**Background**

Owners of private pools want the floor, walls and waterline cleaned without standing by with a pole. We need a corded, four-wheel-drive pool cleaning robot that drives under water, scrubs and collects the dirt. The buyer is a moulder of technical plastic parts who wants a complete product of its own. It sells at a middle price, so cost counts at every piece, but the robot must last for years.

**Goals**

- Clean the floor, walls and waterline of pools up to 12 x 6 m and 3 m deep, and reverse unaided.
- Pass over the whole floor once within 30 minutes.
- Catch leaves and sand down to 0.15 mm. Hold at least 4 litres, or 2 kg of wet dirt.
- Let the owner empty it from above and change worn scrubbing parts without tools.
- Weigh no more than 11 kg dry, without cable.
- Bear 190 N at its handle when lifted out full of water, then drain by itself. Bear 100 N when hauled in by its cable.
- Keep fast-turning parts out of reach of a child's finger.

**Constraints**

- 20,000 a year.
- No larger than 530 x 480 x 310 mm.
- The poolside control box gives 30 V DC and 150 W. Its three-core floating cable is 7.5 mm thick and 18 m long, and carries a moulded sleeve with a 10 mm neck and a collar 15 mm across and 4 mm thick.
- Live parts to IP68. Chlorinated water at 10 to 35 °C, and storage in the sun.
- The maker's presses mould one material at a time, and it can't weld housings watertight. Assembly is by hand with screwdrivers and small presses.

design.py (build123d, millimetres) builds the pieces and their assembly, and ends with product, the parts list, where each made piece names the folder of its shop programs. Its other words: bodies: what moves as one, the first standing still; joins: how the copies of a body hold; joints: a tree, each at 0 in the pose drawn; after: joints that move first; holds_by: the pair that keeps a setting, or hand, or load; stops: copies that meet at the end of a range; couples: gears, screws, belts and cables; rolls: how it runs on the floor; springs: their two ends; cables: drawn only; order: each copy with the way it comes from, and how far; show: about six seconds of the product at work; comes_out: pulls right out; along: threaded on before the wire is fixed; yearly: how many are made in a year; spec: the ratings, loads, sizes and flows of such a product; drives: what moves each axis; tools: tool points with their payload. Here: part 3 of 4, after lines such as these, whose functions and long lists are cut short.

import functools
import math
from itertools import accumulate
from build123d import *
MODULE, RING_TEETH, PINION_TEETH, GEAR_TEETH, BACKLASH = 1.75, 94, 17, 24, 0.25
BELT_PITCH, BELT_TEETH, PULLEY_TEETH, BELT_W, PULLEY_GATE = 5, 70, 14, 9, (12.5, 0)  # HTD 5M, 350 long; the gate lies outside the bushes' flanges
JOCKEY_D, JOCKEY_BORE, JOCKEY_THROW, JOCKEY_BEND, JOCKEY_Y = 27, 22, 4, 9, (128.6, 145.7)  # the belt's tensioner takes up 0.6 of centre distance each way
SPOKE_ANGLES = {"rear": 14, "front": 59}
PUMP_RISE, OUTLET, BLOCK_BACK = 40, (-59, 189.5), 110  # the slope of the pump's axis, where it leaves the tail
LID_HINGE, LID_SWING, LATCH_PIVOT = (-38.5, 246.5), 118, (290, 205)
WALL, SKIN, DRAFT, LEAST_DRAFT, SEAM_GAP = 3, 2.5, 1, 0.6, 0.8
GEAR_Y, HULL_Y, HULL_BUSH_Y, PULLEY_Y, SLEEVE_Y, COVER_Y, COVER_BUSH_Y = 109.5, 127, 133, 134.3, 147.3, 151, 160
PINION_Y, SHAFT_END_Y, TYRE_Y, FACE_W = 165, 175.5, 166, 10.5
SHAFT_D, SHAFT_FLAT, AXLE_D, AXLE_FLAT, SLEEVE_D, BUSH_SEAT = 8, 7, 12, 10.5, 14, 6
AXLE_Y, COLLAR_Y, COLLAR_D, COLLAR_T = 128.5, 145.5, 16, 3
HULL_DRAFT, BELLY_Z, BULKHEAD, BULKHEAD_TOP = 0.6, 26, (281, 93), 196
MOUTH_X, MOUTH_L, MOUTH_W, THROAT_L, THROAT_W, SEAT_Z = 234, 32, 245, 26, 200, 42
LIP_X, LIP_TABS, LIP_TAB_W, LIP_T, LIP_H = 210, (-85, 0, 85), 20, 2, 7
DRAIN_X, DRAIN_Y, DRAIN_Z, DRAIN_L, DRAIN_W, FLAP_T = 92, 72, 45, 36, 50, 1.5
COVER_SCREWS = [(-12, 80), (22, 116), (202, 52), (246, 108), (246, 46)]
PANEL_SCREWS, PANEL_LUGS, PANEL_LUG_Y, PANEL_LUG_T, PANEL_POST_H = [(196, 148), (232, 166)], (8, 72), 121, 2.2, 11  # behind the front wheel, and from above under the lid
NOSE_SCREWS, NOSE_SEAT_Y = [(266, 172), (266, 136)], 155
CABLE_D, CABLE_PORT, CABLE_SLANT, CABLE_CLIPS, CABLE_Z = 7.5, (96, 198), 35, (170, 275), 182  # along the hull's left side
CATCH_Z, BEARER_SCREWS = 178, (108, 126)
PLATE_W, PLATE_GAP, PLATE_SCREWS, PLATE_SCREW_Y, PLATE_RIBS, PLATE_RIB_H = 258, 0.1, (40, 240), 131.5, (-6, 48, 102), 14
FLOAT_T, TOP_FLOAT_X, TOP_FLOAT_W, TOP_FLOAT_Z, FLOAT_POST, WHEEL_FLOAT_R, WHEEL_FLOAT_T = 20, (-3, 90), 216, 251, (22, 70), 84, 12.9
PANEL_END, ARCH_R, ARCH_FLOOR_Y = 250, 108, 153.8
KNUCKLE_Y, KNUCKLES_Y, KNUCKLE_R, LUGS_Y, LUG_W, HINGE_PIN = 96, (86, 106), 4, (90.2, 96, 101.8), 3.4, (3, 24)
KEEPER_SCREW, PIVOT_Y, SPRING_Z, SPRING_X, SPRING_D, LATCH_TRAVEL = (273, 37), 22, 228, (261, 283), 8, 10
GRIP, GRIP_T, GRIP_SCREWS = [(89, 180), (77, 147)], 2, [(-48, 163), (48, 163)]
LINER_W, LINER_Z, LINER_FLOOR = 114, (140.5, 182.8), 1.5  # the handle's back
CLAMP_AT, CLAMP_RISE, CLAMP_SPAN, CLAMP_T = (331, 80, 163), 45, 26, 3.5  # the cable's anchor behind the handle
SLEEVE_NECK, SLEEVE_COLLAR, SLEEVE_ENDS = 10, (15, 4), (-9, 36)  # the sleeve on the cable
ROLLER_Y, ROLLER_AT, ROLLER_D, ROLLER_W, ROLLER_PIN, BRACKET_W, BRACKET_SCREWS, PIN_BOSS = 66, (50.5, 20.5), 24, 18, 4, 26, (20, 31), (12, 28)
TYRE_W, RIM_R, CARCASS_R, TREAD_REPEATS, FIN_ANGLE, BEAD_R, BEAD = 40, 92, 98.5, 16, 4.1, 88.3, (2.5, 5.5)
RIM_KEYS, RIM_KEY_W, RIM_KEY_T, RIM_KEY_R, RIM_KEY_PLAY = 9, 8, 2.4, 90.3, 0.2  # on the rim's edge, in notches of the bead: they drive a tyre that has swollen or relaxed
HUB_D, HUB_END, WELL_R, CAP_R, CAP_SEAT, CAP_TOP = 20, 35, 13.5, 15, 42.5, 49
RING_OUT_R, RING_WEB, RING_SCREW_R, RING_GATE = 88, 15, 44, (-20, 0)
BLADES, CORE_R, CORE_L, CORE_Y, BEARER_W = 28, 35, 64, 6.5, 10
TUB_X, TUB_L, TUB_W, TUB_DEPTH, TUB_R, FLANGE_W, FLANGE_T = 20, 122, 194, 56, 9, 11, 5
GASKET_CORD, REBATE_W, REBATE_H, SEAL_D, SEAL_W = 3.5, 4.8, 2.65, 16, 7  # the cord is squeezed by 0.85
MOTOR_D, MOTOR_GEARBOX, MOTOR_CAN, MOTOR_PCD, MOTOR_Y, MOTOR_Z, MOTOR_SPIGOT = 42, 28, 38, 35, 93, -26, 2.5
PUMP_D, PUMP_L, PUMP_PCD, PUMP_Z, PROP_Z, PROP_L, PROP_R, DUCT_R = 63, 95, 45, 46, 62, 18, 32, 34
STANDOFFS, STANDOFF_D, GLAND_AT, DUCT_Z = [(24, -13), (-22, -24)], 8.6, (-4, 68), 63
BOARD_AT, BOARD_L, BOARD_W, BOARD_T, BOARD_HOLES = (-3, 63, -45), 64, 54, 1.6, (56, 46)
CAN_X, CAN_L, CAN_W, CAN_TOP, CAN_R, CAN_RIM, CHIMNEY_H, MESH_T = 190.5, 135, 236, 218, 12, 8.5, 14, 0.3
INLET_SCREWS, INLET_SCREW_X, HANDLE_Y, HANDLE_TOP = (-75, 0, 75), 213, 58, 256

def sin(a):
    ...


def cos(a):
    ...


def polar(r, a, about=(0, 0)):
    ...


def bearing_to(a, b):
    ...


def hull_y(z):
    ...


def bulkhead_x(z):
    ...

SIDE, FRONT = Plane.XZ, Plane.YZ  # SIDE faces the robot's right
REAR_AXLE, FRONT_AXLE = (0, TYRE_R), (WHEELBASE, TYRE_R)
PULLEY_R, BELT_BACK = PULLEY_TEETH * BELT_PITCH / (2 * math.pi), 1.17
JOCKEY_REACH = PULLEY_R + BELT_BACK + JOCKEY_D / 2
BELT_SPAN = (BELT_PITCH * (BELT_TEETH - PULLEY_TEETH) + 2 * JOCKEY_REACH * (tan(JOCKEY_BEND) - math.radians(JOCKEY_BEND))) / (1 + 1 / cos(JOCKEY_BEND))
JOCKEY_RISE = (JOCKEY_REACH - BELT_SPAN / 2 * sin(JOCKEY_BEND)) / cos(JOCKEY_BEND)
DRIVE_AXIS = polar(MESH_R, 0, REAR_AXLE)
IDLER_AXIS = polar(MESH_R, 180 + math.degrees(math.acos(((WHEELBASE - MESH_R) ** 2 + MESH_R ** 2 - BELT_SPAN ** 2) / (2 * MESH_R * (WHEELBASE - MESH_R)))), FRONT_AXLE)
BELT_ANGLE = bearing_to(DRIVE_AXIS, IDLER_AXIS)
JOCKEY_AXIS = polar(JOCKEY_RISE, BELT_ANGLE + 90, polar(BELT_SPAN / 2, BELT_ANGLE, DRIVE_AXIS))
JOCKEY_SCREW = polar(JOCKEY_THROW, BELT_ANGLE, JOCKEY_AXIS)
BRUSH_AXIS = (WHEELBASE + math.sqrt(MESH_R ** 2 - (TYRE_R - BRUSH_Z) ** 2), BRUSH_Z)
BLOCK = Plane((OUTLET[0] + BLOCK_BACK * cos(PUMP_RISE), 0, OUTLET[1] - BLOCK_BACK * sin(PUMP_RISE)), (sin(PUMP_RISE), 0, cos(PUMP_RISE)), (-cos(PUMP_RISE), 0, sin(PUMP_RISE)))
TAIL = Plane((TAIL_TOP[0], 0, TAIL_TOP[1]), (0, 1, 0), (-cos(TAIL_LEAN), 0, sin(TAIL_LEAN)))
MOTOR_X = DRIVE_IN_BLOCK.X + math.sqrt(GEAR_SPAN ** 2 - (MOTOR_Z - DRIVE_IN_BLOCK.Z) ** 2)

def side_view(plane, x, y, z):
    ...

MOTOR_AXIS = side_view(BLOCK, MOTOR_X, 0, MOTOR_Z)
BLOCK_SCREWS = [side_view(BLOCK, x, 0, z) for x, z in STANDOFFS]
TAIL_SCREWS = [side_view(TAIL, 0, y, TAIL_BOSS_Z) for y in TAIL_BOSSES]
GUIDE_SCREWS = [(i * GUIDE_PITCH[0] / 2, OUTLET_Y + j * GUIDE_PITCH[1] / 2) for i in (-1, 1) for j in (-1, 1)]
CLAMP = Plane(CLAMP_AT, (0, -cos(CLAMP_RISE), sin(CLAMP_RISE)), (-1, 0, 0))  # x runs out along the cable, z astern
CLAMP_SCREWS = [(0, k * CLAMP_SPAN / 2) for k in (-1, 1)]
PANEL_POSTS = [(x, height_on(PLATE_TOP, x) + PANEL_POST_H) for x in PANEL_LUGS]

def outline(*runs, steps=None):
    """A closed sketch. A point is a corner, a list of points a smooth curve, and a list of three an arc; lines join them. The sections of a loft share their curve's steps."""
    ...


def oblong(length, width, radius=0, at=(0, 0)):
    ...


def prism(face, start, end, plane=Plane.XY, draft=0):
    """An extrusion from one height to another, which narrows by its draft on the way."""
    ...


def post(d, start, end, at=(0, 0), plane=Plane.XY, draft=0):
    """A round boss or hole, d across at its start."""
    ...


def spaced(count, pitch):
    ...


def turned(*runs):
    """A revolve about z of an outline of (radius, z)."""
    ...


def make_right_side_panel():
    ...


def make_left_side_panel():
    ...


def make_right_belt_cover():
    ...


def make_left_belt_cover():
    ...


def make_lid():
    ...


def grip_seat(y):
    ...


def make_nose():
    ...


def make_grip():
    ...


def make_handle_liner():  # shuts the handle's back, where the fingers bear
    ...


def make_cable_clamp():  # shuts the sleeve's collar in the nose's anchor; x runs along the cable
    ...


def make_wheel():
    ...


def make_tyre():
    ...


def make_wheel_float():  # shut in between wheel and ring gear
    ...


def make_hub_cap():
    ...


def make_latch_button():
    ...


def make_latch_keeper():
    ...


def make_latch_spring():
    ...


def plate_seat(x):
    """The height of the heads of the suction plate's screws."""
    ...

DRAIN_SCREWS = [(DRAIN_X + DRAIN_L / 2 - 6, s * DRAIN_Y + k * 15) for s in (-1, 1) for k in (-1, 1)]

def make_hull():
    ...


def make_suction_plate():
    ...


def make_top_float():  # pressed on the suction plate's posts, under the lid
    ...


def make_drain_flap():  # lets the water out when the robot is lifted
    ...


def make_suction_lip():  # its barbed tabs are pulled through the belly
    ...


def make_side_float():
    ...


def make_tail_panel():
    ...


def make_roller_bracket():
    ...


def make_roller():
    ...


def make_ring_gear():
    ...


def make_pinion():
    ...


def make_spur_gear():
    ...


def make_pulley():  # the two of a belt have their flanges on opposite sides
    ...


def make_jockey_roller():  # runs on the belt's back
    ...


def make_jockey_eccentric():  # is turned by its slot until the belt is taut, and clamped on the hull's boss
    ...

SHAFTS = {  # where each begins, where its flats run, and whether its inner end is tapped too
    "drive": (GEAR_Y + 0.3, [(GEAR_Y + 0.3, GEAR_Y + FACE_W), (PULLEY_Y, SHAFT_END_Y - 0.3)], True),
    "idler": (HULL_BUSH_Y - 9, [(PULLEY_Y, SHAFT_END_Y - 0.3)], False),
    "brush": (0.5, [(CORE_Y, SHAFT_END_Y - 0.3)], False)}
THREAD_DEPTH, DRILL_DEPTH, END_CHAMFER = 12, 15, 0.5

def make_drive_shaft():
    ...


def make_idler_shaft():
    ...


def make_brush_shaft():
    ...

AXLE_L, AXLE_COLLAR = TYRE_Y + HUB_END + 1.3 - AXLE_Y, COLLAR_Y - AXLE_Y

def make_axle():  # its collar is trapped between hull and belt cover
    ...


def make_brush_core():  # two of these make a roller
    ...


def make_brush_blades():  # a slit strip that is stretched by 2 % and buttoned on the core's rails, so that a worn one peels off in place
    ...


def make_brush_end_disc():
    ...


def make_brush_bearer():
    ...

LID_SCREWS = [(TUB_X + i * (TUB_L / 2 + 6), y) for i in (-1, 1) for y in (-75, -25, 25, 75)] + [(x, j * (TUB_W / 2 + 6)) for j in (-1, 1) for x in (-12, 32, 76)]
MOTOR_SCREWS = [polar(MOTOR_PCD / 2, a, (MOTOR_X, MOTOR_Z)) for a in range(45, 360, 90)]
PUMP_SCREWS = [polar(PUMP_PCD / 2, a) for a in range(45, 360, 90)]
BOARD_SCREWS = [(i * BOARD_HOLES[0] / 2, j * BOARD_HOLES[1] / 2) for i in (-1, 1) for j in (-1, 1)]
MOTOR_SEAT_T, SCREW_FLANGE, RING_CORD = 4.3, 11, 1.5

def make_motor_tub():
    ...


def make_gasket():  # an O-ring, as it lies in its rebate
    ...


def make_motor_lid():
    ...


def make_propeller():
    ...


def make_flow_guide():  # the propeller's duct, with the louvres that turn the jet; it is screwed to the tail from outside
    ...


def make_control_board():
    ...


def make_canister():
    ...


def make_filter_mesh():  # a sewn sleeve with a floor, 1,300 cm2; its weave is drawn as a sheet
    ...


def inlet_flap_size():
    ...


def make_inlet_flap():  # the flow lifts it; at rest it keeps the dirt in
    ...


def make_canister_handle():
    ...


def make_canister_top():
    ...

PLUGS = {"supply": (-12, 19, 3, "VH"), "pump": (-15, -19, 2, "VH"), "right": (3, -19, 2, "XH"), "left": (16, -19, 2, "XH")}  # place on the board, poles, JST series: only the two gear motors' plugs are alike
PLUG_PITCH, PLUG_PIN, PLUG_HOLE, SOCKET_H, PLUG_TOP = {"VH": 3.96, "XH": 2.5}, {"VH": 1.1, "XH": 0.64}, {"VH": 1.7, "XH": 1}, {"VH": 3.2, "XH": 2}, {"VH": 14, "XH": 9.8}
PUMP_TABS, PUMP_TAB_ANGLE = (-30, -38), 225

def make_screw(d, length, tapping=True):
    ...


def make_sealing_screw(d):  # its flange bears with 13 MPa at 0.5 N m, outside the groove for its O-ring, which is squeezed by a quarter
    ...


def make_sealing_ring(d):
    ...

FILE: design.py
def make_cable_sleeve():  # moulded on the floating cable: its collar takes the pull, and its taper spreads the bend
    (across, thick), (root, tip), neck = SLEEVE_COLLAR, SLEEVE_ENDS, SLEEVE_NECK / 2
    with BuildPart() as sleeve:
        add(turned((CABLE_D / 2, root), (neck, root), (neck, -thick / 2), (across / 2, -thick / 2), (across / 2, thick / 2), (neck, thick / 2), (neck, 5.5), (neck + 1.2, 5.5), (CABLE_D / 2 + 0.6, tip), (CABLE_D / 2, tip)))
    return sleeve.part


def make_washer(d):  # ISO 7093
    with BuildPart() as washer:
        with BuildSketch():
            Circle(1.5 * d)
            Circle(d / 2 + 0.15, mode=Mode.SUBTRACT)
        extrude(amount=1)
    return washer.part


def make_pin(d, length):  # the knurl at its end stands 0.25 over size and bites into the plastic; it is drawn as a plain band
    with BuildPart() as pin:
        Cylinder(d / 2, length, align=(Align.CENTER, Align.CENTER, Align.MIN))
        chamfer(pin.edges().filter_by(GeomType.CIRCLE), 0.1 * d)
        add(post(d + 0.08, 0.5, 3))
    return pin.part


def make_bush(bore, length, flange):  # captive behind its flange; sold 0.2 over size, and drawn as pressed in
    r = bore / 2
    with BuildPart() as bush:
        add(turned((r + 0.03, 1 - length), (r + 0.55, 1 - length), (r + 1, 1.8 - length), (r + 1, 0), (flange / 2, 0), (flange / 2, 1), (r + 0.3, 1), (r + 0.03, 0.7)))
    return bush.part


def make_shaft_seal():  # two lips with grease between them; the shaft enters under a fitting sleeve, which covers its flat
    r, h = SHAFT_D / 2, (SEAL_D - SHAFT_D) / 2
    section = [(0.9, 0), (1.035, 0.1), (1.035, 0.9), (0.9, 1), (0.75, 1), (0.75, 0.62), (0.45, 0.62), (0.42, 0.95), (0.22, 0.95), (-0.05, 0.82), (-0.05, 0.75), (0.3, 0.5), (0.3, 0.4), (-0.05, 0.3), (-0.05, 0.23), (0.3, 0)]
    with BuildPart() as seal:
        add(turned(*[(r + a * h, b * SEAL_W) for a, b in section]))
    return seal.part


def make_belt():  # HTD 5M, round two equal pulleys and under the jockey
    jockey, half = JOCKEY_REACH - PULLEY_R, BELT_TEETH * BELT_PITCH / 2
    runs = list(accumulate((BELT_SPAN / 2, PULLEY_R * math.radians(180 + JOCKEY_BEND), (BELT_SPAN / 2 - JOCKEY_REACH * sin(JOCKEY_BEND)) / cos(JOCKEY_BEND))))

    def along(s, out):
        """The point so far from the middle of the lower run, and so far outside the pitch line."""
        if s > half:
            x, y = along(2 * half - s, out)
            return BELT_SPAN - x, y
        if s <= runs[0]:
            return BELT_SPAN / 2 - s, -PULLEY_R - out
        if s <= runs[1]:
            return polar(PULLEY_R + out, 270 - math.degrees((s - runs[0]) / PULLEY_R))
        if s <= runs[2]:
            return polar(s - runs[1], -JOCKEY_BEND, polar(PULLEY_R + out, 90 - JOCKEY_BEND))
        return polar(jockey - out, 270 - math.degrees((half - s) / jockey), (BELT_SPAN / 2, JOCKEY_RISE))

    arcs = [(runs[0], runs[1]), (runs[2], 2 * half - runs[2]), (2 * half - runs[1], 2 * half - runs[0])]
    tooth = [(-1.55, -0.57), (-1.4, -1.6), (-0.6, -2.5), (0.6, -2.5), (1.4, -1.6), (1.55, -0.57)]
    with BuildPart() as belt:
        with BuildSketch():
            add(outline(*[[along(s, BELT_BACK) for s in (a, (a + b) / 2, b)] for a, b in arcs]))
            add(outline(*[along((k + 0.5) * BELT_PITCH + u, h) for k in range(BELT_TEETH) for u, h in tooth]), mode=Mode.SUBTRACT)
        extrude(amount=BELT_W / 2, both=True)
    return belt.part


def make_gear_motor():
    r, end = MOTOR_D / 2, -MOTOR_GEARBOX - MOTOR_CAN
    with BuildPart() as motor:
        add(turned((0, end - 2), (6, end - 2), (6, end), (r - 2.2, end), (r - 1, end + 1.2), (r - 1, -MOTOR_GEARBOX), (r, -MOTOR_GEARBOX), (r, -1.5), (r - 1.5, 0), (SEAL_D / 2 - 0.05, 0), (SEAL_D / 2 - 0.05, MOTOR_SPIGOT),
                   (SHAFT_D / 2 + 0.05, MOTOR_SPIGOT), (SHAFT_D / 2 + 0.05, -20), (0, -20)))
        with Locations((0, -13, end - 2), (0, 13, end - 2)):
            Box(3.8, 0.6, 6)  # terminals
        with PolarLocations(MOTOR_PCD / 2, 4, 45):
            Cylinder(2, 16, mode=Mode.SUBTRACT)
    return motor.part


def motor_shaft(inside, flat_from, end):
    with BuildPart() as shaft:
        add(turned((0, -inside), (SHAFT_D / 2, -inside), (SHAFT_D / 2, end - END_CHAMFER), (SHAFT_D / 2 - END_CHAMFER, end), (0, end)))
        add([prism(oblong(SHAFT_D, SHAFT_D, at=(SHAFT_FLAT, 0)), flat_from, end), post(4, end, end - THREAD_DEPTH)], mode=Mode.SUBTRACT)
    return shaft.part


MOTOR_SHAFT_L, PUMP_SHAFT_L = GEAR_Y + FACE_W - 0.3 - MOTOR_Y, PROP_Z + PROP_L - 0.3 - PUMP_Z


def make_gear_motor_shaft():
    return motor_shaft(20, GEAR_Y - MOTOR_Y, MOTOR_SHAFT_L)


def make_pump_motor():
    r = PUMP_D / 2
    with BuildPart() as motor:
        add(turned((0, -PUMP_L), (r - 2, -PUMP_L), (r, 2 - PUMP_L), (r, -2), (r - 2, 0), (SEAL_D / 2 - 0.05, 0), (SEAL_D / 2 - 0.05, MOTOR_SPIGOT), (SHAFT_D / 2 + 0.05, MOTOR_SPIGOT), (SHAFT_D / 2 + 0.05, 8 - PUMP_L), (0, 8 - PUMP_L)))
        add([prism(oblong(8, 4.8, at=(r + 1, 0)), z - PUMP_Z, z - PUMP_Z + 0.8).rotate(Axis.Z, PUMP_TAB_ANGLE) for z in PUMP_TABS])  # brush terminals
        with PolarLocations(PUMP_PCD / 2, 4, 45):
            Cylinder(2, 18, mode=Mode.SUBTRACT)
    return motor.part


def make_pump_motor_shaft():
    return motor_shaft(PUMP_L - 8, PROP_Z - PUMP_Z, PUMP_SHAFT_L)


def plug_pins(poles, series, start, end):
    return [prism(oblong(PLUG_PIN[series], PLUG_PIN[series], at=(x, 0)), start, end) for x in spaced(poles, PLUG_PITCH[series])]


def make_socket(poles):  # JST VH
    width = poles * PLUG_PITCH["VH"]
    with BuildPart() as socket:
        add([prism(oblong(width, 8.5, at=(0, -0.5)), 0, SOCKET_H["VH"]), prism(oblong(width - 2, 1.2, at=(0, 3.15)), 0, 9.4)])  # with its locking ramp, which keys the plug
        add(plug_pins(poles, "VH", -3.7, 10.9))
    return socket.part


def make_plug(poles):  # JST VH
    with BuildPart() as plug:
        add(prism(oblong(poles * PLUG_PITCH["VH"], 7, at=(0, -1)), SOCKET_H["VH"], PLUG_TOP["VH"]))
        add(plug_pins(poles, "VH", 0, 11), mode=Mode.SUBTRACT)
    return plug.part


def plug_keys(play, top):
    return [prism(oblong(0.8 + play, 1 + play, at=(x, 1.8)), SOCKET_H["XH"], top) for x in spaced(2, 4.2)]


def make_motor_socket():  # JST B2B-XH-A: a shroud with two slots, which key the plug
    with BuildPart() as socket:
        add(prism(oblong(7.4, 5.75, at=(0, -0.5)), 0, 7))
        add([prism(oblong(5.9, 4.3, at=(0, -0.5)), SOCKET_H["XH"], 7), *plug_keys(0.3, 7)], mode=Mode.SUBTRACT)
        add(plug_pins(2, "XH", -3.4, 6.4))
    return socket.part


def make_motor_plug():  # JST XHP-2
    with BuildPart() as plug:
        add([prism(oblong(5.7, 4.1, at=(0, -0.5)), SOCKET_H["XH"], PLUG_TOP["XH"]), prism(oblong(7.3, 4.1, at=(0, -0.5)), PLUG_TOP["XH"] - 0.8, PLUG_TOP["XH"]), *plug_keys(0, 7)])
        add(plug_pins(2, "XH", 0, 6.5), mode=Mode.SUBTRACT)
    return plug.part


def make_desiccant():
    with BuildPart() as sachet:
        Box(44, 34, 10, align=(Align.CENTER, Align.CENTER, Align.MIN))
        chamfer(sachet.edges(), 3)
    return sachet.part


CABLE_GLAND_D = 16  # entry thread, major diameter
CABLE_GLAND_TL = 8  # length of the entry thread, from the hexagon
CABLE_GLAND_RING = 1  # sealing ring under the hexagon, squeezed
CABLE_GLAND_S = 19  # spanner size of body and dome nut
CABLE_GLAND_H = 23  # height above the panel, tightened
CABLE_GLAND_HEX = 5.5  # top of the body's hexagon above the panel
CABLE_GLAND_NECK = 16  # threaded neck inside the dome nut
CABLE_GLAND_SEAL = 13.2  # outside of the seal
CABLE_GLAND_CMAX = CABLE_D  # the seal, closed on the cable
CABLE_GLAND_NS = 22  # spanner size of the locknut
CABLE_GLAND_NT = 5  # thickness of the locknut
CABLE_GLAND_PANEL = WALL  # panel between sealing ring and locknut, as drawn


def cable_gland_helper(s, z, h):
    with BuildPart() as hexagon:
        with Locations((0, 0, z)):
            Cylinder(0.578 * s, h, align=(Align.CENTER, Align.CENTER, Align.MIN))
        chamfer(hexagon.faces().sort_by(Axis.Z)[-1].edges(), 0.05 * s)
        with BuildSketch(Plane.XY.offset(z)):
            RegularPolygon(s / 2, 6, major_radius=False)
        extrude(amount=h, mode=Mode.INTERSECT)
    return hexagon.part


def make_cable_gland_body():
    r, top, end = CABLE_GLAND_D / 2, 0.66 * CABLE_GLAND_H, CABLE_GLAND_RING - CABLE_GLAND_TL
    with BuildPart() as body:
        add(cable_gland_helper(CABLE_GLAND_S, CABLE_GLAND_RING, CABLE_GLAND_HEX - CABLE_GLAND_RING))
        with BuildSketch(Plane.XZ):  # entry thread below, neck for the dome nut above
            Polygon((0, end), (r - 0.7, end), (r, end + 0.7), (r, CABLE_GLAND_RING + 0.5), (CABLE_GLAND_NECK / 2, CABLE_GLAND_RING + 0.5), (CABLE_GLAND_NECK / 2, top), (0, top), align=None)
        revolve(axis=Axis.Z)
        with BuildSketch(Plane.XZ):  # cable bore, and the pocket of the seal
            Polygon((0, -CABLE_GLAND_TL - 1), (CABLE_GLAND_CMAX / 2 + 0.4, -CABLE_GLAND_TL - 1), (CABLE_GLAND_CMAX / 2 + 0.4, CABLE_GLAND_HEX), (CABLE_GLAND_SEAL / 2, CABLE_GLAND_HEX), (CABLE_GLAND_SEAL / 2, top + 1), (0, top + 1), align=None)
        revolve(axis=Axis.Z, mode=Mode.SUBTRACT)
    return body.part


def make_cable_gland_seal():
    with BuildPart() as seal:
        with BuildSketch(Plane.XZ):
            Polygon((CABLE_GLAND_CMAX / 2, CABLE_GLAND_HEX), (CABLE_GLAND_SEAL / 2 - 0.05, CABLE_GLAND_HEX), (CABLE_GLAND_SEAL / 2 - 0.05, 0.7 * CABLE_GLAND_H), (CABLE_GLAND_CMAX / 2 + 0.6, 0.93 * CABLE_GLAND_H), (CABLE_GLAND_CMAX / 2, 0.93 * CABLE_GLAND_H), align=None)
        revolve(axis=Axis.Z)
        with BuildSketch():  # the sealing ring under the hexagon
            Circle(CABLE_GLAND_S / 2)
            Circle(CABLE_GLAND_D / 2 + 0.1, mode=Mode.SUBTRACT)
        extrude(amount=CABLE_GLAND_RING)
    return seal.part


def make_cable_gland_dome_nut():
    low, mouth = CABLE_GLAND_HEX + 1, CABLE_GLAND_CMAX / 2 + 0.7
    with BuildPart() as nut:
        add(cable_gland_helper(CABLE_GLAND_S, low, 0.64 * CABLE_GLAND_H - low))
        with BuildSketch(Plane.XZ):  # the rounded dome
            with BuildLine():
                Polyline((0, low), (0.48 * CABLE_GLAND_S, low), (0.48 * CABLE_GLAND_S, 0.7 * CABLE_GLAND_H))
                RadiusArc((0.48 * CABLE_GLAND_S, 0.7 * CABLE_GLAND_H), (mouth + 0.5, CABLE_GLAND_H), -0.42 * CABLE_GLAND_S)
                Polyline((mouth + 0.5, CABLE_GLAND_H), (0, CABLE_GLAND_H), (0, low))
            make_face()
        revolve(axis=Axis.Z)
        with BuildSketch(Plane.XZ):  # thread, then the cone that squeezes the seal
            Polygon((0, low - 1), (CABLE_GLAND_NECK / 2 + 0.05, low - 1), (CABLE_GLAND_NECK / 2 + 0.05, 0.67 * CABLE_GLAND_H), (CABLE_GLAND_SEAL / 2, 0.7 * CABLE_GLAND_H + 0.1), (mouth, 0.93 * CABLE_GLAND_H), (mouth, CABLE_GLAND_H + 1), (0, CABLE_GLAND_H + 1), align=None)
        revolve(axis=Axis.Z, mode=Mode.SUBTRACT)
    return nut.part


def make_cable_gland_locknut():
    with BuildPart() as nut:
        add(cable_gland_helper(CABLE_GLAND_NS, CABLE_GLAND_PANEL, CABLE_GLAND_NT), rotation=(180, 0, 0))
        Cylinder(CABLE_GLAND_D / 2 + 0.05, 4 * CABLE_GLAND_H, mode=Mode.SUBTRACT)
    return nut.part


# ---- how the gears stand to each other; angles as seen from the robot's right
BELT_LAG = math.degrees((BELT_PITCH * (BELT_TEETH - PULLEY_TEETH) / 2 - BELT_SPAN) / (2 * PULLEY_R))

SHAFT_ANGLE, IDLER_ANGLE = BELT_ANGLE + 90 - BELT_LAG, BELT_ANGLE + 90 + BELT_LAG
RATIO = RING_TEETH / PINION_TEETH


def wheel_angle(axle, pinion, angle, near):
    toward, pitch = bearing_to(axle, pinion), 360 / RING_TEETH
    meshed = toward + (angle - toward) / RATIO
    return meshed + pitch * round((near - meshed) / pitch)


def tyre_angle(side, wheel):
    """Of the ways in which a tyre goes on the rim's keys, the one that stands it on a fin."""
    pitch = 180 / TREAD_REPEATS
    return min((wheel + k * 360 / RIM_KEYS for k in range(RIM_KEYS)), key=lambda a: abs(math.remainder(side * a + FIN_ANGLE, pitch)))


REAR_ANGLE, FRONT_ANGLE = wheel_angle(REAR_AXLE, DRIVE_AXIS, SHAFT_ANGLE, SPOKE_ANGLES["rear"]), wheel_angle(FRONT_AXLE, IDLER_AXIS, IDLER_ANGLE, SPOKE_ANGLES["front"])
BRUSH_ANGLE = bearing_to(FRONT_AXLE, BRUSH_AXIS) + (FRONT_ANGLE - bearing_to(FRONT_AXLE, BRUSH_AXIS)) * RATIO
MOTOR_ANGLE = 2 * bearing_to(DRIVE_AXIS, MOTOR_AXIS) + 180 + 180 / GEAR_TEETH - SHAFT_ANGLE
SIDES = (1, -1)  # right, left
WHEELS = [(side, at, angle) for at, angle in ((REAR_AXLE, REAR_ANGLE), (FRONT_AXLE, FRONT_ANGLE)) for side in SIDES]
PINIONS = [(side, at, angle) for at, angle in ((DRIVE_AXIS, SHAFT_ANGLE), (IDLER_AXIS, IDLER_ANGLE), (BRUSH_AXIS, BRUSH_ANGLE)) for side in SIDES]
GEARS = [(side, at, angle) for at, angle in ((DRIVE_AXIS, SHAFT_ANGLE), (MOTOR_AXIS, MOTOR_ANGLE)) for side in SIDES]
IN_BLOCK, IN_TAIL = BLOCK.location, TAIL.location
ON_BOARD = IN_BLOCK * Pos(*BOARD_AT) * Pos(0, 0, BOARD_T)
DOWN, FORWARD, BACK = Rot(180, 0, 0), Rot(0, 90, 0), Rot(0, -90, 0)


def outward(side, at, y, spin=0):
    """On an axis across the robot, y from its middle, with z pointing away from the middle."""
    return Location((at[0], -side * y, at[1]), (90 * side, 0, side * spin))


def inward(side, at, y, spin=0):
    return outward(-side, at, -y, spin)


if __name__ == "__main__":
    wheel, tyre, ring_gear, hub_cap, axle, wheel_float = make_wheel(), make_tyre(), make_ring_gear(), make_hub_cap(), make_axle(), make_wheel_float()
    pinion, spur_gear, pulley, belt = make_pinion(), make_spur_gear(), make_pulley(), make_belt()
    drive_shaft, idler_shaft, brush_shaft = make_drive_shaft(), make_idler_shaft(), make_brush_shaft()
    brush_core, brush_blades, end_disc = make_brush_core(), make_brush_blades(), make_brush_end_disc()
    bracket, roller, drain_flap, side_float = make_roller_bracket(), make_roller(), make_drain_flap(), make_side_float()
    gear_motor, gear_motor_shaft, seal = make_gear_motor(), make_gear_motor_shaft(), make_shaft_seal()
    shaft_bush, bearer_bush, wheel_bush, pinion_bush = make_bush(8, 10, 15), make_bush(8, 5.5, 15), make_bush(12, BUSH_SEAT + 1, 20), make_bush(14, BUSH_SEAT + 1, 22)
    small, medium, large = make_screw(2.9, 9.5), make_screw(3.5, 13), make_screw(4.2, 13)
    sealing_screw, sealing_ring, jockey_roller, jockey_eccentric = make_sealing_screw(4), make_sealing_ring(4), make_jockey_roller(), make_jockey_eccentric()
    m4, m5, m4_washer, m5_washer = make_screw(4, 10, False), make_screw(5, 10, False), make_washer(4), make_washer(5)
    hinge_pin, roller_pin, socket, plug = make_pin(*HINGE_PIN), make_pin(ROLLER_PIN, PIN_BOSS[1]), make_motor_socket(), make_motor_plug()
    on_wheels = [outward(side, at, TYRE_Y, angle) for side, at, angle in WHEELS]
    on_brushes = [outward(side, at, CORE_Y + (k + 0.5) * CORE_L, angle) for side, at, angle in PINIONS[4:] for k in (0, 1)]
    shaft_ends = [outward(side, at, SHAFT_END_Y) for side, at, _ in PINIONS] + [inward(side, DRIVE_AXIS, GEAR_Y) for side in SIDES] + [outward(side, MOTOR_AXIS, GEAR_Y + FACE_W) for side in SIDES] + [IN_BLOCK * Pos(0, 0, PROP_Z + PROP_L)]
    axle_ends = [place * Pos(0, 0, HUB_END + 1.3) for place in on_wheels]
    motor_screws = [outward(side, side_view(BLOCK, x, 0, z), MOTOR_Y + MOTOR_SEAT_T) for side in SIDES for x, z in MOTOR_SCREWS]
    pump_screws = [IN_BLOCK * Pos(x, y, PUMP_Z + 3.5) for x, y in PUMP_SCREWS]
    on_gland = IN_BLOCK * Pos(*GLAND_AT, WALL)
    assembly = Compound(children=[
        Pos() * make_hull(),  # Hull-1
        Pos() * make_suction_plate(),  # Suction plate-1
        Pos() * make_top_float(),  # Top float-1
        Pos() * make_right_side_panel(),  # Right side panel-1
        Pos() * make_left_side_panel(),  # Left side panel-1
        Pos() * make_right_belt_cover(),  # Right belt cover-1
        Pos() * make_left_belt_cover(),  # Left belt cover-1
        Pos() * make_nose(),  # Nose-1
        Pos() * make_grip(),  # Grip-1
        Pos() * make_handle_liner(),  # Handle liner-1
        Pos() * make_lid(),  # Lid-1
        Pos() * make_latch_button(),  # Latch button-1
        Pos() * make_latch_keeper(),  # Latch keeper-1
        Pos(SPRING_X[0], 0, SPRING_Z) * FORWARD * make_latch_spring(),  # Latch spring-1
        *[outward(side, LID_HINGE, KNUCKLE_Y - HINGE_PIN[1] / 2) * hinge_pin for side in SIDES],  # Hinge pin
        IN_TAIL * make_tail_panel(),  # Tail panel-1
        *[IN_TAIL * Pos(-side * ROLLER_Y, 0, 0) * bracket for side in SIDES],  # Roller bracket
        *[IN_TAIL * Pos(-side * ROLLER_Y, *ROLLER_AT) * FORWARD * roller for side in SIDES],  # Roller
        *[inward(side, side_view(TAIL, 0, *ROLLER_AT), ROLLER_Y + PIN_BOSS[1] / 2) * roller_pin for side in SIDES],  # Roller pin
        *[place * wheel for place in on_wheels],  # Wheel
        *[outward(side, at, TYRE_Y, tyre_angle(side, angle)) * tyre for side, at, angle in WHEELS],  # Tyre
        *[place * ring_gear for place in on_wheels],  # Ring gear
        *[place * Pos(0, 0, RING_WEB + SKIN) * wheel_float for place in on_wheels],  # Wheel float
        *[place * hub_cap for place in on_wheels],  # Hub cap
        *[place * seat * wheel_bush for place in on_wheels for seat in (Pos(0, 0, 1) * DOWN, Pos(0, 0, HUB_END))],  # Wheel bush
        *[outward(side, at, AXLE_Y) * axle for side, at, _ in WHEELS],  # Axle
        *[outward(side, at, SHAFTS["drive"][0], angle) * drive_shaft for side, at, angle in PINIONS[:2]],  # Drive shaft
        *[outward(side, at, SHAFTS["idler"][0], angle) * idler_shaft for side, at, angle in PINIONS[2:4]],  # Idler shaft
        *[outward(side, at, SHAFTS["brush"][0], angle) * brush_shaft for side, at, angle in PINIONS[4:]],  # Brush shaft
        *[outward(side, at, SLEEVE_Y, angle) * pinion for side, at, angle in PINIONS],  # Pinion
        *[inward(side, at, COVER_Y - SKIN) * pinion_bush for side, at, _ in PINIONS],  # Pinion bush
        *[outward(side, at, y, angle) * way * pulley for y, way, shafts in ((PULLEY_Y, Pos(), PINIONS[:2]), (SLEEVE_Y, DOWN, PINIONS[2:4])) for side, at, angle in shafts],  # Pulley
        *[outward(side, at, HULL_BUSH_Y) * shaft_bush for side, at, _ in PINIONS[:4]],  # Shaft bush
        *[outward(1, DRIVE_AXIS, side * (PULLEY_Y + SLEEVE_Y) / 2, BELT_ANGLE) * belt for side in SIDES],  # Belt
        *[outward(side, JOCKEY_AXIS, JOCKEY_Y[0]) * jockey_roller for side in SIDES],  # Jockey roller
        *[outward(side, JOCKEY_AXIS, JOCKEY_Y[0], BELT_ANGLE) * jockey_eccentric for side in SIDES],  # Jockey eccentric
        *[outward(side, at, GEAR_Y, angle) * spur_gear for side, at, angle in GEARS],  # Spur gear
        *[place * brush_core for place in on_brushes],  # Brush core
        *[place * brush_blades for place in on_brushes],  # Brush blades
        *[outward(side, at, CORE_Y + 2 * CORE_L, angle) * end_disc for side, at, angle in PINIONS[4:]],  # Brush end disc
        Pos() * make_brush_bearer(),  # Brush bearer-1
        *[outward(side, BRUSH_AXIS, BEARER_W / 2) * bearer_bush for side in SIDES],  # Bearer bush
        IN_BLOCK * make_motor_tub(),  # Motor tub-1
        IN_BLOCK * make_motor_lid(),  # Motor lid-1
        IN_BLOCK * Pos(0, 0, GASKET_CORD / 2 - REBATE_H) * make_gasket(),  # Gasket-1
        *[outward(side, MOTOR_AXIS, MOTOR_Y, 90 - PUMP_RISE) * gear_motor for side in SIDES],  # Gear motor
        *[outward(side, at, MOTOR_Y, angle) * gear_motor_shaft for side, at, angle in GEARS[2:]],  # Gear motor shaft
        IN_BLOCK * Pos(0, 0, PUMP_Z) * make_pump_motor(),  # Pump motor-1
        IN_BLOCK * Pos(0, 0, PUMP_Z) * make_pump_motor_shaft(),  # Pump motor shaft-1
        *[place * seal for place in (*[outward(side, MOTOR_AXIS, MOTOR_Y + MOTOR_SPIGOT) for side in SIDES], IN_BLOCK * Pos(0, 0, PUMP_Z + MOTOR_SPIGOT))],  # Shaft seal
        IN_BLOCK * Pos(0, 0, PROP_Z) * make_propeller(),  # Propeller-1
        IN_BLOCK * make_flow_guide(),  # Flow guide-1
        IN_BLOCK * Pos(*BOARD_AT) * make_control_board(),  # Control board-1
        ON_BOARD * Pos(*PLUGS["supply"][:2]) * make_socket(3),  # Supply socket-1
        ON_BOARD * Pos(*PLUGS["supply"][:2]) * make_plug(3),  # Supply plug-1
        ON_BOARD * Pos(*PLUGS["pump"][:2]) * make_socket(2),  # Pump socket-1
        ON_BOARD * Pos(*PLUGS["pump"][:2]) * make_plug(2),  # Pump plug-1
        *[ON_BOARD * Pos(*PLUGS[name][:2]) * socket for name in ("right", "left")],  # Motor socket
        *[ON_BOARD * Pos(*PLUGS[name][:2]) * plug for name in ("right", "left")],  # Motor plug
        IN_BLOCK * Pos(BOARD_AT[0], -BOARD_AT[1], WALL - TUB_DEPTH) * make_desiccant(),  # Desiccant-1
        on_gland * make_cable_gland_body(),  # Gland body-1
        on_gland * make_cable_gland_seal(),  # Gland seal-1
        on_gland * make_cable_gland_dome_nut(),  # Gland dome nut-1
        on_gland * make_cable_gland_locknut(),  # Gland locknut-1
        CLAMP.location * make_cable_clamp(),  # Cable clamp-1
        CLAMP.location * FORWARD * make_cable_sleeve(),  # Cable sleeve-1
        Pos() * make_canister(),  # Canister-1
        Pos() * make_filter_mesh(),  # Filter mesh-1
        Pos() * make_canister_top(),  # Canister top-1
        Pos() * make_canister_handle(),  # Canister handle-1
        Pos(inlet_flap_size()[2], 0, SEAT_Z + CHIMNEY_H) * make_inlet_flap(),  # Inlet flap-1
        *[Pos(DRAIN_X, -side * DRAIN_Y, DRAIN_Z - FLAP_T) * drain_flap for side in SIDES],  # Drain flap
        FRONT.location * Pos(0, BELLY_Z, LIP_X - LIP_T / 2) * make_suction_lip(),  # Suction lip-1
        *[SIDE.location * Pos(0, 0, side * (HULL_Y + 2 + FLOAT_T / 2) - FLOAT_T / 2) * side_float for side in SIDES],  # Side float
        *[place * m4_washer for place in shaft_ends],  # Shaft washer
        *[place * Pos(0, 0, 1) * m4 for place in shaft_ends],  # Shaft screw
        *[place * m5_washer for place in axle_ends],  # Axle washer
        *[place * Pos(0, 0, 1) * m5 for place in axle_ends],  # Axle screw
        *[place * sealing_screw for place in motor_screws],  # Gear motor screw
        *[place * sealing_ring for place in motor_screws],  # Gear motor O-ring
        *[place * sealing_screw for place in pump_screws],  # Pump motor screw
        *[place * sealing_ring for place in pump_screws],  # Pump motor O-ring
        *[outward(side, at, COVER_Y) * large for side in SIDES for at in COVER_SCREWS],  # Cover screw
        *[outward(side, at, ARCH_FLOOR_Y) * large for side in SIDES for at in PANEL_SCREWS],  # Panel screw
        *[Pos(x, -side * PANEL_LUG_Y, z + PANEL_LUG_T) * medium for side in SIDES for x, z in PANEL_POSTS],  # Lug screw
        *[outward(side, JOCKEY_SCREW, JOCKEY_Y[1] + SKIN) * large for side in SIDES],  # Jockey screw
        *[outward(side, at, NOSE_SEAT_Y + WALL) * large for side in SIDES for at in NOSE_SCREWS],  # Nose screw
        *[outward(side, (x, z), hull_y(z + 4)) * large for side in SIDES for x, z in BLOCK_SCREWS],  # Block screw
        *[outward(side, (x, z), hull_y(z + 3)) * medium for side in SIDES for x, z in TAIL_SCREWS],  # Tail screw
        *[place * Pos(*polar(RING_SCREW_R, a), RING_WEB) * DOWN * medium for place in on_wheels for a in (60, 180, 300)],  # Ring screw
        *[IN_BLOCK * Pos(x, y, -FLANGE_T) * DOWN * medium for x, y in LID_SCREWS],  # Tub screw
        *[IN_TAIL * Pos(x, y, SKIN) * medium for x, y in GUIDE_SCREWS],  # Guide screw
        *[IN_TAIL * Pos(-side * ROLLER_Y, y, SKIN) * medium for side in SIDES for y in BRACKET_SCREWS],  # Bracket screw
        *[Pos(bulkhead_x(z - 2) - WALL, 0, z) * BACK * medium for z in BEARER_SCREWS],  # Bearer screw
        *[Pos(grip_seat(y) - 2 - LINER_FLOOR, y, z) * BACK * small for y, z in GRIP_SCREWS],  # Grip screw
        *[Pos(KEEPER_SCREW[0], side * KEEPER_SCREW[1], LATCH_PIVOT[1] - 2.7 - SKIN) * DOWN * small for side in SIDES],  # Keeper screw
        *[ON_BOARD * Pos(x, y) * small for x, y in BOARD_SCREWS],  # Board screw
        *[Pos(x, y, DRAIN_Z - FLAP_T) * DOWN * small for x, y in DRAIN_SCREWS],  # Drain screw
        *[Pos(INLET_SCREW_X, y, SEAT_Z + CHIMNEY_H + FLAP_T) * small for y in INLET_SCREWS],  # Inlet screw
        *[CLAMP.location * Pos(*at, CLAMP_T) * medium for at in CLAMP_SCREWS],  # Clamp screw
        *[Pos(x, -side * PLATE_SCREW_Y, plate_seat(x)) * medium for side in SIDES for x in PLATE_SCREWS],  # Plate screw
        *[Pos(CAN_X, side * HANDLE_Y, CAN_TOP) * DOWN * medium for side in SIDES],  # Handle screw
    ])


# ---- the product
GREY, DARK, BLUE, BLACK, WHITE = "#76737a plastic", "#3a3a3d plastic", "#45a8ee plastic", "black plastic", "white plastic"
UP, BELOW, AHEAD, ASTERN, JET, TAIL_OUT = [0, 0, 1], [0, 0, -1], [1, 0, 0], [-1, 0, 0], list(BLOCK.z_dir), list(TAIL.z_dir)
HANDS = {1: "right", 2: "left"}  # copy 1 of a pair is the right one


def made(name, material, finish, **more):
    return {name: {"folder": name.lower().replace(" ", "_"), "material": material, "finish": finish, **more}}


def bought(names, sold_as, **more):
    return {name: {"bought": sold_as, **more} for name in names.split(", ")}


def thread(d, start, end, male=False):
    return {"male": male, "d": d, "pitch": {4: 0.7, 5: 0.8, 16: 1.5}[d], "from": list(start), "to": list(end)}


def shaft_threads(kind):
    length = SHAFT_END_Y - 0.3 - SHAFTS[kind][0]
    return [thread(4, (0, 0, length), (0, 0, length - THREAD_DEPTH))] + [thread(4, (0, 0, 0), (0, 0, THREAD_DEPTH))] * SHAFTS[kind][2]


def face_threads(d, pcd, depth):
    return [thread(d, (*polar(pcd / 2, a), 0), (*polar(pcd / 2, a), -depth)) for a in range(45, 360, 90)]


def copies(names, *numbers):
    return [f"{name}-{n}" for name in names.split(", ") for n in numbers or (1,)]


def batch(name, count, k=1):
    """The k-th set of so many copies."""
    return copies(name, *range(count * (k - 1) + 1, count * k + 1))


def out(k):
    return [0, -1 if k % 2 else 1, 0]


def back(way):
    return [-v for v in way]


def put(names, way=None, travel=20):
    return {"put": names, "from": way, "travel": travel} if way else {"put": names}


def group(name, steps, way, travel):
    return [{"group": name, "steps": steps}, put([f"@{name}"], way, travel)]


def shaft_end(k, way):
    return [put(copies("Shaft washer", k), way), put(copies("Shaft screw", k), way)]


def hinge(name, at, on="hull", y=0, **more):
    return {"name": name, "type": "hinge", "on": on, "moves": name, "at": [at[0], y, at[1]], "axis": [0, 1, 0], **more}


def wire(d, finish, points, frame=BLOCK):
    """A cable through (point, direction) pairs of that frame."""
    turn = lambda way: list((frame.from_local_coords(Vector(way)) - frame.origin).normalized())
    return {"d": d, "finish": finish, "through": [["hull", list(frame.from_local_coords(Vector(at))), turn(way)] for at, way in points]}


def on_plug(name, k):
    x, y, poles, series = PLUGS[name]
    return BOARD_AT[0] + x + spaced(poles, PLUG_PITCH[series])[k], BOARD_AT[1] + y - 1, BOARD_AT[2] + BOARD_T + PLUG_TOP[series]


def motor_lead(name, k):
    start, side, tab = on_plug(name, k), 1 if name == "left" else -1, MOTOR_Y - MOTOR_GEARBOX - MOTOR_CAN - 5
    lane = (37 + 2.5 * k + 5 * (side > 0), -7 - 3 * (side > 0))
    return [(start, UP), ((start[0] + 10, start[1] - 6, lane[1] - 2.5 * k - 3), (1, -0.8, 0.2)), ((lane[0], 13 * side + 2, lane[1] - 6 * k), (0.3, -1, -0.2)), ((MOTOR_X, side * tab, MOTOR_Z + 13 - 26 * k), (0, side, 0))]


def pump_lead(k):
    """230 long, looped through the tub's empty side: the lid lies beside the tub while it is plugged in."""
    start, (x, y), z = on_plug("pump", k), polar(PUMP_D / 2 + 5, PUMP_TAB_ANGLE), -13 - 3 * k
    loop = [((-29, 28), (-0.6, -1)), ((-35, 0), (0, -1)), ((-33, -55), (0.1, -1)), ((-12, -82), (1, 0)), ((8, -64), (0, 1)), ((-8, -47), (-1, 0.4))]
    return [(start, UP), *[((*at, z), (*way, 0)) for at, way in loop], ((x, y, PUMP_TABS[k] + 0.8), (0.3 * k, 0.3 * k, -1))]


def supply_core(k):
    """170 long, in one turn over the board."""
    z = -18 + 2.2 * k
    loop = [((9, 61), (1, -0.3)), ((24, 73), (0, 1)), ((0, 88), (-1, 0)), ((-33, 72), (0, -1)), ((-22, 57), (1, 0.3))]
    return [((GLAND_AT[0] + 2 * k - 2, GLAND_AT[1], -6), BELOW), *[((*at, z), (*way, 0)) for at, way in loop], (on_plug("supply", k), BELOW)]


GLAND_TOP = BLOCK.from_local_coords((*GLAND_AT, WALL + CABLE_GLAND_H))
CHANNEL_Y = hull_y(CABLE_Z) + CABLE_D / 2 + 0.2
FLOATING_CABLE = [(BLOCK.from_local_coords((*GLAND_AT, -6)), JET), (GLAND_TOP, JET), ((-22, 72, 172), (0.1, 0.2, 1)), ((15, 82, 201), (1, 0.25, 0.1)), ((62, 103, 199), (1, 0.65, 0)),
                  ((CABLE_PORT[0], hull_y(CABLE_PORT[1]) - WALL / 2, CABLE_PORT[1]), (cos(CABLE_SLANT), sin(CABLE_SLANT), 0)), ((128, 136, 192), (1, -0.05, -0.35)), *[((x, CHANNEL_Y, CABLE_Z), AHEAD) for x in CABLE_CLIPS],
                  ((304, 130, 168), (1, -0.3, -1)), ((324, 114, 148), (0.5, -1, -0.45)), *[(CLAMP.from_local_coords((s, 0, 0)), CLAMP.x_dir) for s in (SLEEVE_ENDS[0], SLEEVE_ENDS[1] + 4)]]
DRIVE_MOTOR = "planetary gear motor 42 mm, 30 V, 120 rpm, 0.6 N m, 0.45 A, tapped 8 mm shaft"
PUMP_MOTOR = "brushed DC motor 63 mm, 30 V, 2800 rpm, 0.3 N m, 4 A, with 110 C thermal cut-out, two ball bearings, tapped 8 mm shaft"
GLAND, BUSH = "nylon IP68 gland M16 x 1.5, closed on a 7.5 mm cable", {"material": "PBT with solid lubricant", "finish": "dark grey plastic"}
SEALING_M4 = "self-sealing flange head screw M4x10, flange 11, stainless A4, with its EPDM O-ring 4 x 1.5"
A4 = {"material": "stainless steel 316", "finish": "stainless steel"}

product = {
    "name": "Four-wheel-drive pool cleaning robot",
    "yearly": 20000,
    "pieces": {
        **made("Hull", "ABS", "#5c5a5f plastic"), **made("Right side panel", "ASA", GREY), **made("Left side panel", "ASA", GREY), **made("Right belt cover", "ASA", GREY), **made("Left belt cover", "ASA", GREY),
        **made("Nose", "ASA", GREY), **made("Grip", "ASA", BLUE), **made("Handle liner", "ASA", DARK), **made("Lid", "ASA", GREY), **made("Latch button", "acetal (POM)", BLUE), **made("Latch keeper", "PBT-GF30", BLACK),
        **made("Latch spring", "stainless steel 304", "stainless steel"), **made("Tail panel", "ASA", GREY), **made("Roller bracket", "ASA", BLACK), **made("Roller", "acetal (POM)", BLACK),
        **made("Wheel", "ASA", "#666568 plastic"), **made("Tyre", "TPU", "black rubber"), **made("Ring gear", "acetal (POM)", DARK), **made("Hub cap", "ASA", "#666568 plastic"),
        **made("Axle", "stainless steel 316", "stainless steel", threads=[thread(5, (0, 0, AXLE_L), (0, 0, AXLE_L - THREAD_DEPTH))]),
        **made("Drive shaft", "stainless steel 316", "stainless steel", threads=shaft_threads("drive")), **made("Idler shaft", "stainless steel 316", "stainless steel", threads=shaft_threads("idler")),
        **made("Brush shaft", "stainless steel 316", "stainless steel", threads=shaft_threads("brush")),
        **made("Pinion", "acetal (POM)", WHITE), **made("Pulley", "acetal (POM)", WHITE), **made("Spur gear", "acetal (POM)", WHITE), **made("Jockey roller", "acetal (POM)", WHITE), **made("Jockey eccentric", "ABS", DARK),
        **made("Brush core", "ABS", DARK), **made("Brush blades", "TPE", "#a5a3a3 plastic"), **made("Brush end disc", "ABS", BLACK), **made("Brush bearer", "PA6-GF30", BLACK),
        **made("Motor tub", "PBT-GF30", BLACK), **made("Motor lid", "PBT-GF30", BLACK), **made("Propeller", "PA6-GF30", "#e8e0c0 plastic"),
        **made("Flow guide", "ASA", DARK), **made("Control board", "FR4", "green"), **made("Cable clamp", "PA6-GF30", BLACK),
        **made("Canister", "PP", "#b9bcc0 plastic"), **made("Canister top", "PP", "#b9bcc0 plastic"), **made("Canister handle", "ABS", DARK), **made("Inlet flap", "rubber EPDM", "black rubber"), **made("Drain flap", "rubber EPDM", "black rubber"),
        **made("Suction lip", "rubber EPDM", "black rubber"), **made("Suction plate", "ABS", DARK),
        **made("Side float", "foam", "dark grey foam"), **made("Top float", "foam", "dark grey foam"), **made("Wheel float", "foam", "dark grey foam"),  # closed-cell
        **bought("Filter mesh", "woven filter mesh sleeve, 100 um, welded into the canister by its supplier", material="PP", finish=WHITE, grams=14),
        **bought("Gear motor", DRIVE_MOTOR, material="steel and zinc", finish="steel", grams=370, threads=face_threads(4, MOTOR_PCD, 8)),
        **bought("Gear motor shaft", DRIVE_MOTOR, grams=17, threads=[thread(4, (0, 0, MOTOR_SHAFT_L), (0, 0, MOTOR_SHAFT_L - THREAD_DEPTH))], **A4),
        **bought("Pump motor", PUMP_MOTOR, material="zinc steel", finish="grey zinc steel", grams=1150, threads=face_threads(4, PUMP_PCD, 9)),
        **bought("Pump motor shaft", PUMP_MOTOR, grams=46, threads=[thread(4, (0, 0, PUMP_SHAFT_L), (0, 0, PUMP_SHAFT_L - THREAD_DEPTH))], **A4),
        **bought("Shaft seal", "FKM double-lip seal for an 8 mm shaft, 16 x 7, greased, with stainless garter spring", material="rubber FKM", finish="black rubber", grams=2),
        **bought("Gasket", "EPDM O-ring 190 x 3.5", material="rubber EPDM", finish="black rubber", grams=6.8),
        **bought("Cable sleeve", "anchor and bend-relief sleeve, moulded on the 7.5 mm floating cable and sold with it", material="TPU", finish="grey rubber", grams=2.7),
        **bought("Belt", "HTD timing belt 350-5M-9", material="rubber", finish="black rubber", grams=10.7, flexible=True),
        **bought("Shaft bush", "flanged plain bush 8 x 10 x 10, flange 15, plastic", grams=0.55, **BUSH), **bought("Bearer bush", "flanged plain bush 8 x 10 x 5.5, flange 15, plastic", grams=0.37, **BUSH),
        **bought("Wheel bush", "flanged plain bush 12 x 14 x 7, flange 20, plastic", grams=0.65, **BUSH), **bought("Pinion bush", "flanged plain bush 14 x 16 x 7, flange 22, plastic", grams=0.75, **BUSH),
        **bought("Gland body", GLAND, material="pa6", finish="light grey", grams=3.3, threads=[thread(16, (0, 0, 1), (0, 0, -7), True), thread(16, (0, 0, 6.5), (0, 0, 15), True)]), **bought("Gland seal", GLAND, material="rubber", finish="black", grams=1),
        **bought("Gland dome nut", GLAND, material="pa6", finish="light grey", grams=2.1, threads=[thread(16, (0, 0, 6.5), (0, 0, 15))]), **bought("Gland locknut", GLAND, material="pa6", finish="light grey", grams=1.3, threads=[thread(16, (0, 0, -3), (0, 0, -7))]),
        **bought("Supply socket", "30 V DC power inlet socket, JST VH board header, 3 poles, 10 A", material="pa6", finish=WHITE, grams=1), **bought("Supply plug", "JST VH crimp plug, 3 poles, 10 A", material="pa6", finish=WHITE, grams=1.2),
        **bought("Pump socket", "JST VH board header, 2 poles, 10 A", material="pa6", finish=WHITE, grams=0.7), **bought("Pump plug", "JST VH crimp plug, 2 poles, 10 A", material="pa6", finish=WHITE, grams=0.8),
        **bought("Motor socket", "JST XH board header, 2 poles, 3 A", material="pa6", finish=WHITE, grams=0.3), **bought("Motor plug", "JST XH crimp plug, 2 poles, 3 A", material="pa6", finish=WHITE, grams=0.25),
        **bought("Desiccant", "self-adhesive silica gel sachet 10 g", material="paper", finish="#c9a06a paint", grams=10),
        **bought("Hinge pin", "knurled pin 3 x 24, stainless A4", grams=1.3, **A4), **bought("Roller pin", "knurled pin 4 x 28, stainless A4", grams=2.8, **A4),
        **bought("Shaft washer", "large washer ISO7093 M4, 12 x 1, stainless A4", grams=0.8, **A4), **bought("Axle washer", "large washer ISO7093 M5, 15 x 1, stainless A4", grams=1.2, **A4),
        **bought("Shaft screw", "ISO7045 M4x10", **A4), **bought("Axle screw", "ISO7045 M5x10", **A4),  # both are set with threadlocker, which no join names
        **bought("Gear motor screw, Pump motor screw", SEALING_M4, grams=2.3, threads=[thread(4, (0, 0, 0), (0, 0, -10), True)], **A4),
        **bought("Gear motor O-ring, Pump motor O-ring", SEALING_M4, material="rubber EPDM", finish="black rubber", grams=0.04),
        **bought("Cover screw, Panel screw, Nose screw, Block screw, Jockey screw", "TAPPING 4.2x13", **A4),
        **bought("Tail screw, Ring screw, Tub screw, Guide screw, Bracket screw, Bearer screw, Clamp screw, Plate screw, Lug screw, Handle screw", "TAPPING 3.5x13", **A4),
        **bought("Grip screw, Keeper screw, Board screw, Drain screw, Inlet screw", "TAPPING 2.9x9.5", **A4),
    },
    "bodies": {
        "hull": ["Hull-1"],
        "lid": copies("Lid, Latch keeper, Latch spring") + batch("Keeper screw", 2),
        "latch": ["Latch button-1"],
        "canister": copies("Canister, Filter mesh, Canister top, Canister handle, Inlet flap") + batch("Inlet screw", 3) + batch("Handle screw", 2),
        "pump": copies("Pump motor shaft, Propeller") + copies("Shaft washer, Shaft screw", 11),
        **{name: parts for k, hand in HANDS.items() for name, parts in {
            f"{hand} rear wheel": copies("Wheel, Tyre, Ring gear, Wheel float, Hub cap", k) + batch("Wheel bush", 2, k) + batch("Ring screw", 3, k),
            f"{hand} front wheel": copies("Wheel, Tyre, Ring gear, Wheel float, Hub cap", k + 2) + batch("Wheel bush", 2, k + 2) + batch("Ring screw", 3, k + 2),
            f"{hand} drive shaft": copies("Drive shaft, Pinion, Pulley, Spur gear", k) + copies("Shaft washer, Shaft screw", k, k + 6),
            f"{hand} idler": copies("Idler shaft", k) + copies("Pinion, Pulley, Shaft washer, Shaft screw", k + 2),
            f"{hand} brush": copies("Brush shaft, Brush end disc", k) + batch("Brush core", 2, k) + batch("Brush blades", 2, k) + copies("Pinion, Shaft washer, Shaft screw", k + 4),
            f"{hand} motor": copies("Gear motor shaft", k) + copies("Spur gear", k + 2) + copies("Shaft washer, Shaft screw", k + 8),
            f"{hand} jockey": copies("Jockey roller", k),
            f"{hand} roller": copies("Roller", k)}.items()},
    },
    "joins": [
        *[[f"Wheel bush-{n}", f"Wheel-{(n + 1) // 2}", "press"] for n in range(1, 9)],
        *[join for n in range(1, 5) for join in ([f"Tyre-{n}", f"Wheel-{n}", "press"], [f"Hub cap-{n}", f"Wheel-{n}", "snap"], [f"Shaft bush-{n}", "Hull-1", "press"], [f"Brush blades-{n}", f"Brush core-{n}", "press"])],
        *[[f"Pinion bush-{n}", "Right belt cover-1" if n % 2 else "Left belt cover-1", "press"] for n in range(1, 7)],
        *[join for k, hand in HANDS.items() for join in ([f"Bearer bush-{k}", "Brush bearer-1", "press"], [f"Shaft seal-{k}", "Motor tub-1", "press"], [f"Hinge pin-{k}", "Tail panel-1", "press"],
                                                        [f"Roller pin-{k}", f"Roller bracket-{k}", "press"], [f"Side float-{k}", "Hull-1", "press"])],
        *[join for name, n in (("Motor", 1), ("Motor", 2), ("Pump", 1), ("Supply", 1))  # the plugs are pushed on and latch in their sockets
          for join in ([f"{name} socket-{n}", "Control board-1", "solder"], [f"{name} plug-{n}", f"{name} socket-{n}", "press"])],
        ["Shaft seal-3", "Motor lid-1", "press"], ["Desiccant-1", "Motor tub-1", "glue"],
        ["Suction lip-1", "Hull-1", "snap"], ["Canister top-1", "Canister-1", "snap"], ["Filter mesh-1", "Canister-1", "weld"], ["Top float-1", "Suction plate-1", "press"],
    ],
    "joints": [
        *[joint for k, hand in HANDS.items() for y in [out(k)[1]] for joint in (
            hinge(f"{hand} rear wheel", REAR_AXLE, y=y * (TYRE_Y + TYRE_W / 2)), hinge(f"{hand} front wheel", FRONT_AXLE, y=y * (TYRE_Y + TYRE_W / 2)),
            hinge(f"{hand} drive shaft", DRIVE_AXIS, y=y * SLEEVE_Y), hinge(f"{hand} idler", IDLER_AXIS, y=y * SLEEVE_Y), hinge(f"{hand} brush", BRUSH_AXIS, y=y * (CORE_Y + CORE_L)),
            hinge(f"{hand} motor", MOTOR_AXIS, y=y * MOTOR_Y), hinge(f"{hand} jockey", JOCKEY_AXIS, y=y * sum(JOCKEY_Y) / 2), hinge(f"{hand} roller", side_view(TAIL, 0, *ROLLER_AT), y=y * ROLLER_Y))],
        {"name": "pump", "type": "hinge", "on": "hull", "moves": "pump", "at": list(BLOCK.from_local_coords((0, 0, PUMP_Z))), "axis": JET},
        hinge("latch", LATCH_PIVOT, on="lid", axis=[0, -1, 0], range=[0, LATCH_TRAVEL]),
        hinge("lid", LID_HINGE, axis=[0, -1, 0], range=[0, LID_SWING], after={"latch": LATCH_TRAVEL}, holds_by="hand"),
        {"name": "canister", "type": "slide", "on": "hull", "moves": "canister", "at": [CAN_X, 0, SEAT_Z], "axis": UP, "range": [0, 220], "after": {"latch": LATCH_TRAVEL, "lid": LID_SWING}, "comes_out": True, "holds_by": "hand"},
    ],
    "stops": [
        {"joint": "lid", "at": 0, "between": ["Lid-1", "Suction plate-1"]}, {"joint": "lid", "at": LID_SWING, "between": ["Lid-1", "Roller bracket-1"]},
        {"joint": "latch", "at": 0, "between": ["Latch button-1", "Latch keeper-1"]}, {"joint": "latch", "at": LATCH_TRAVEL, "between": ["Latch button-1", "Lid-1"]},
        {"joint": "canister", "at": 0, "between": ["Canister-1", "Hull-1"]},
    ],

    "springs": [{"copy": "Latch spring-1", "from": ["lid", [SPRING_X[0], 0, SPRING_Z]], "to": ["latch", [SPRING_X[1], 0, SPRING_Z]]}],
    "couples": [couple for k, hand in HANDS.items() for couple in (
        {"follows": f"{hand} drive shaft", "drive": f"{hand} rear wheel", "ratio": RATIO, "between": [f"Pinion-{k}", f"Ring gear-{k}"]},
        {"follows": f"{hand} motor", "drive": f"{hand} drive shaft", "ratio": -1, "between": [f"Spur gear-{k + 2}", f"Spur gear-{k}"]},
        {"follows": f"{hand} idler", "drive": f"{hand} drive shaft", "between": [f"Pulley-{k + 2}", f"Pulley-{k}"], "belt": f"Belt-{k}", "ratio": 1},
        {"follows": f"{hand} front wheel", "drive": f"{hand} idler", "ratio": 1 / RATIO, "between": [f"Ring gear-{k + 2}", f"Pinion-{k + 2}"]},
        {"follows": f"{hand} brush", "drive": f"{hand} front wheel", "ratio": RATIO, "between": [f"Pinion-{k + 4}", f"Ring gear-{k + 2}"]})],
    "drives": [  # 120 rpm and 0.6 N m through 94 : 17, less a third in bushes, gears and belt: 14 m/min over the floor
        *[{"joint": f"{hand} rear wheel", "by": copies("Gear motor, Gear motor shaft", k), "rated": 2, "peak": 4, "speed": 130, "brake": False} for k, hand in HANDS.items()],
        {"joint": "pump", "by": copies("Pump motor, Pump motor shaft"), "rated": 0.3, "peak": 0.37, "speed": 16800, "brake": False},
    ],
    "tools": [{"on": "Hull-1", "at": [CAN_X, 0, SEAT_Z], "payload_kg": 2}],  # wet leaves and sand in the canister
    "rolls": {"along": AHEAD, "wheels": [[f"{hand} {end} wheel", f"Tyre-{k + n}"] for k, hand in HANDS.items() for end, n in (("rear", 0), ("front", 2))]},
    # Supply: 30 V DC, 5 A from the poolside control box, whose stop button and overload trip cut it, by the floating cable (plus, minus, data) to plug J1 and a 6.3 A back-up fuse.
    # 30 V rail, 4.9 A: the right and left gear motors (0.45 A, limited to 0.85 A) by the bridges U3 and U4 at J2 and J3 (JST XH); the pump motor (4 A, with its own thermal cut-out) by the switch Q1 at J4 (JST VH); two leads each.
    # The amplifier U8 raises the pump's shunt to 0.4 V an ampere, as the bridges' shunts give. The comparator U7 sums the three and chops Q1 at 4.9 A without the processor, so the pump gives way to the wheels, and a start or a jam stays within the supply. The pump slows while the robot backs.
    # 10 V rail, 4 mA, from the Zener diode D3: the gate driver U6.
    # 3.3 V rail, 20 mA, from the regulator U1: processor U2, tilt sensor U5, U7, U8, thermistor, leak pads and the shunts that tell a stall, a full filter and running in air; all on the board.
    # Data: the box pulls the line up to 30 V and either end pulls it down (here Q2), so the 1.6 V that the minus core drops don't matter.
    # The floating cable runs on from its sleeve at the handle for 18 m, through a swivel, to the control box; it is drawn as far as the sleeve
    "cables": [
        wire(CABLE_D, "grey rubber", FLOATING_CABLE, Plane.XY),
        *[wire(1.8, colour, supply_core(k)) for k, colour in enumerate(("red plastic", BLACK, WHITE))],
        *[wire(1.5, colour, motor_lead(name, k)) for name in HANDS.values() for k, colour in enumerate(("red plastic", BLACK))],
        *[wire(1.8, colour, pump_lead(k)) for k, colour in enumerate(("red plastic", BLACK))],
    ],
    "order": [
        put(["Hull-1"]), put(batch("Drain flap", 2), BELOW), put(batch("Drain screw", 4), BELOW), put(["Suction lip-1"], BELOW),
        *group("bearer", [put(["Brush bearer-1"]), *[put(copies("Bearer bush", k), out(k)) for k in HANDS]], AHEAD, 30), put(batch("Bearer screw", 2), ASTERN),
        *[step for k in HANDS for step in (put(copies("Shaft bush", k, k + 2), out(k)), {"group": f"drive shaft {k}", "steps": [put(copies("Drive shaft", k)), put(copies("Spur gear", k), back(out(k))), *shaft_end(k + 6, back(out(k)))]},
                                           {"put": [f"@drive shaft {k}"], "path": [[0, -70 * out(k)[1], 0], [0, 0, 140]]})],
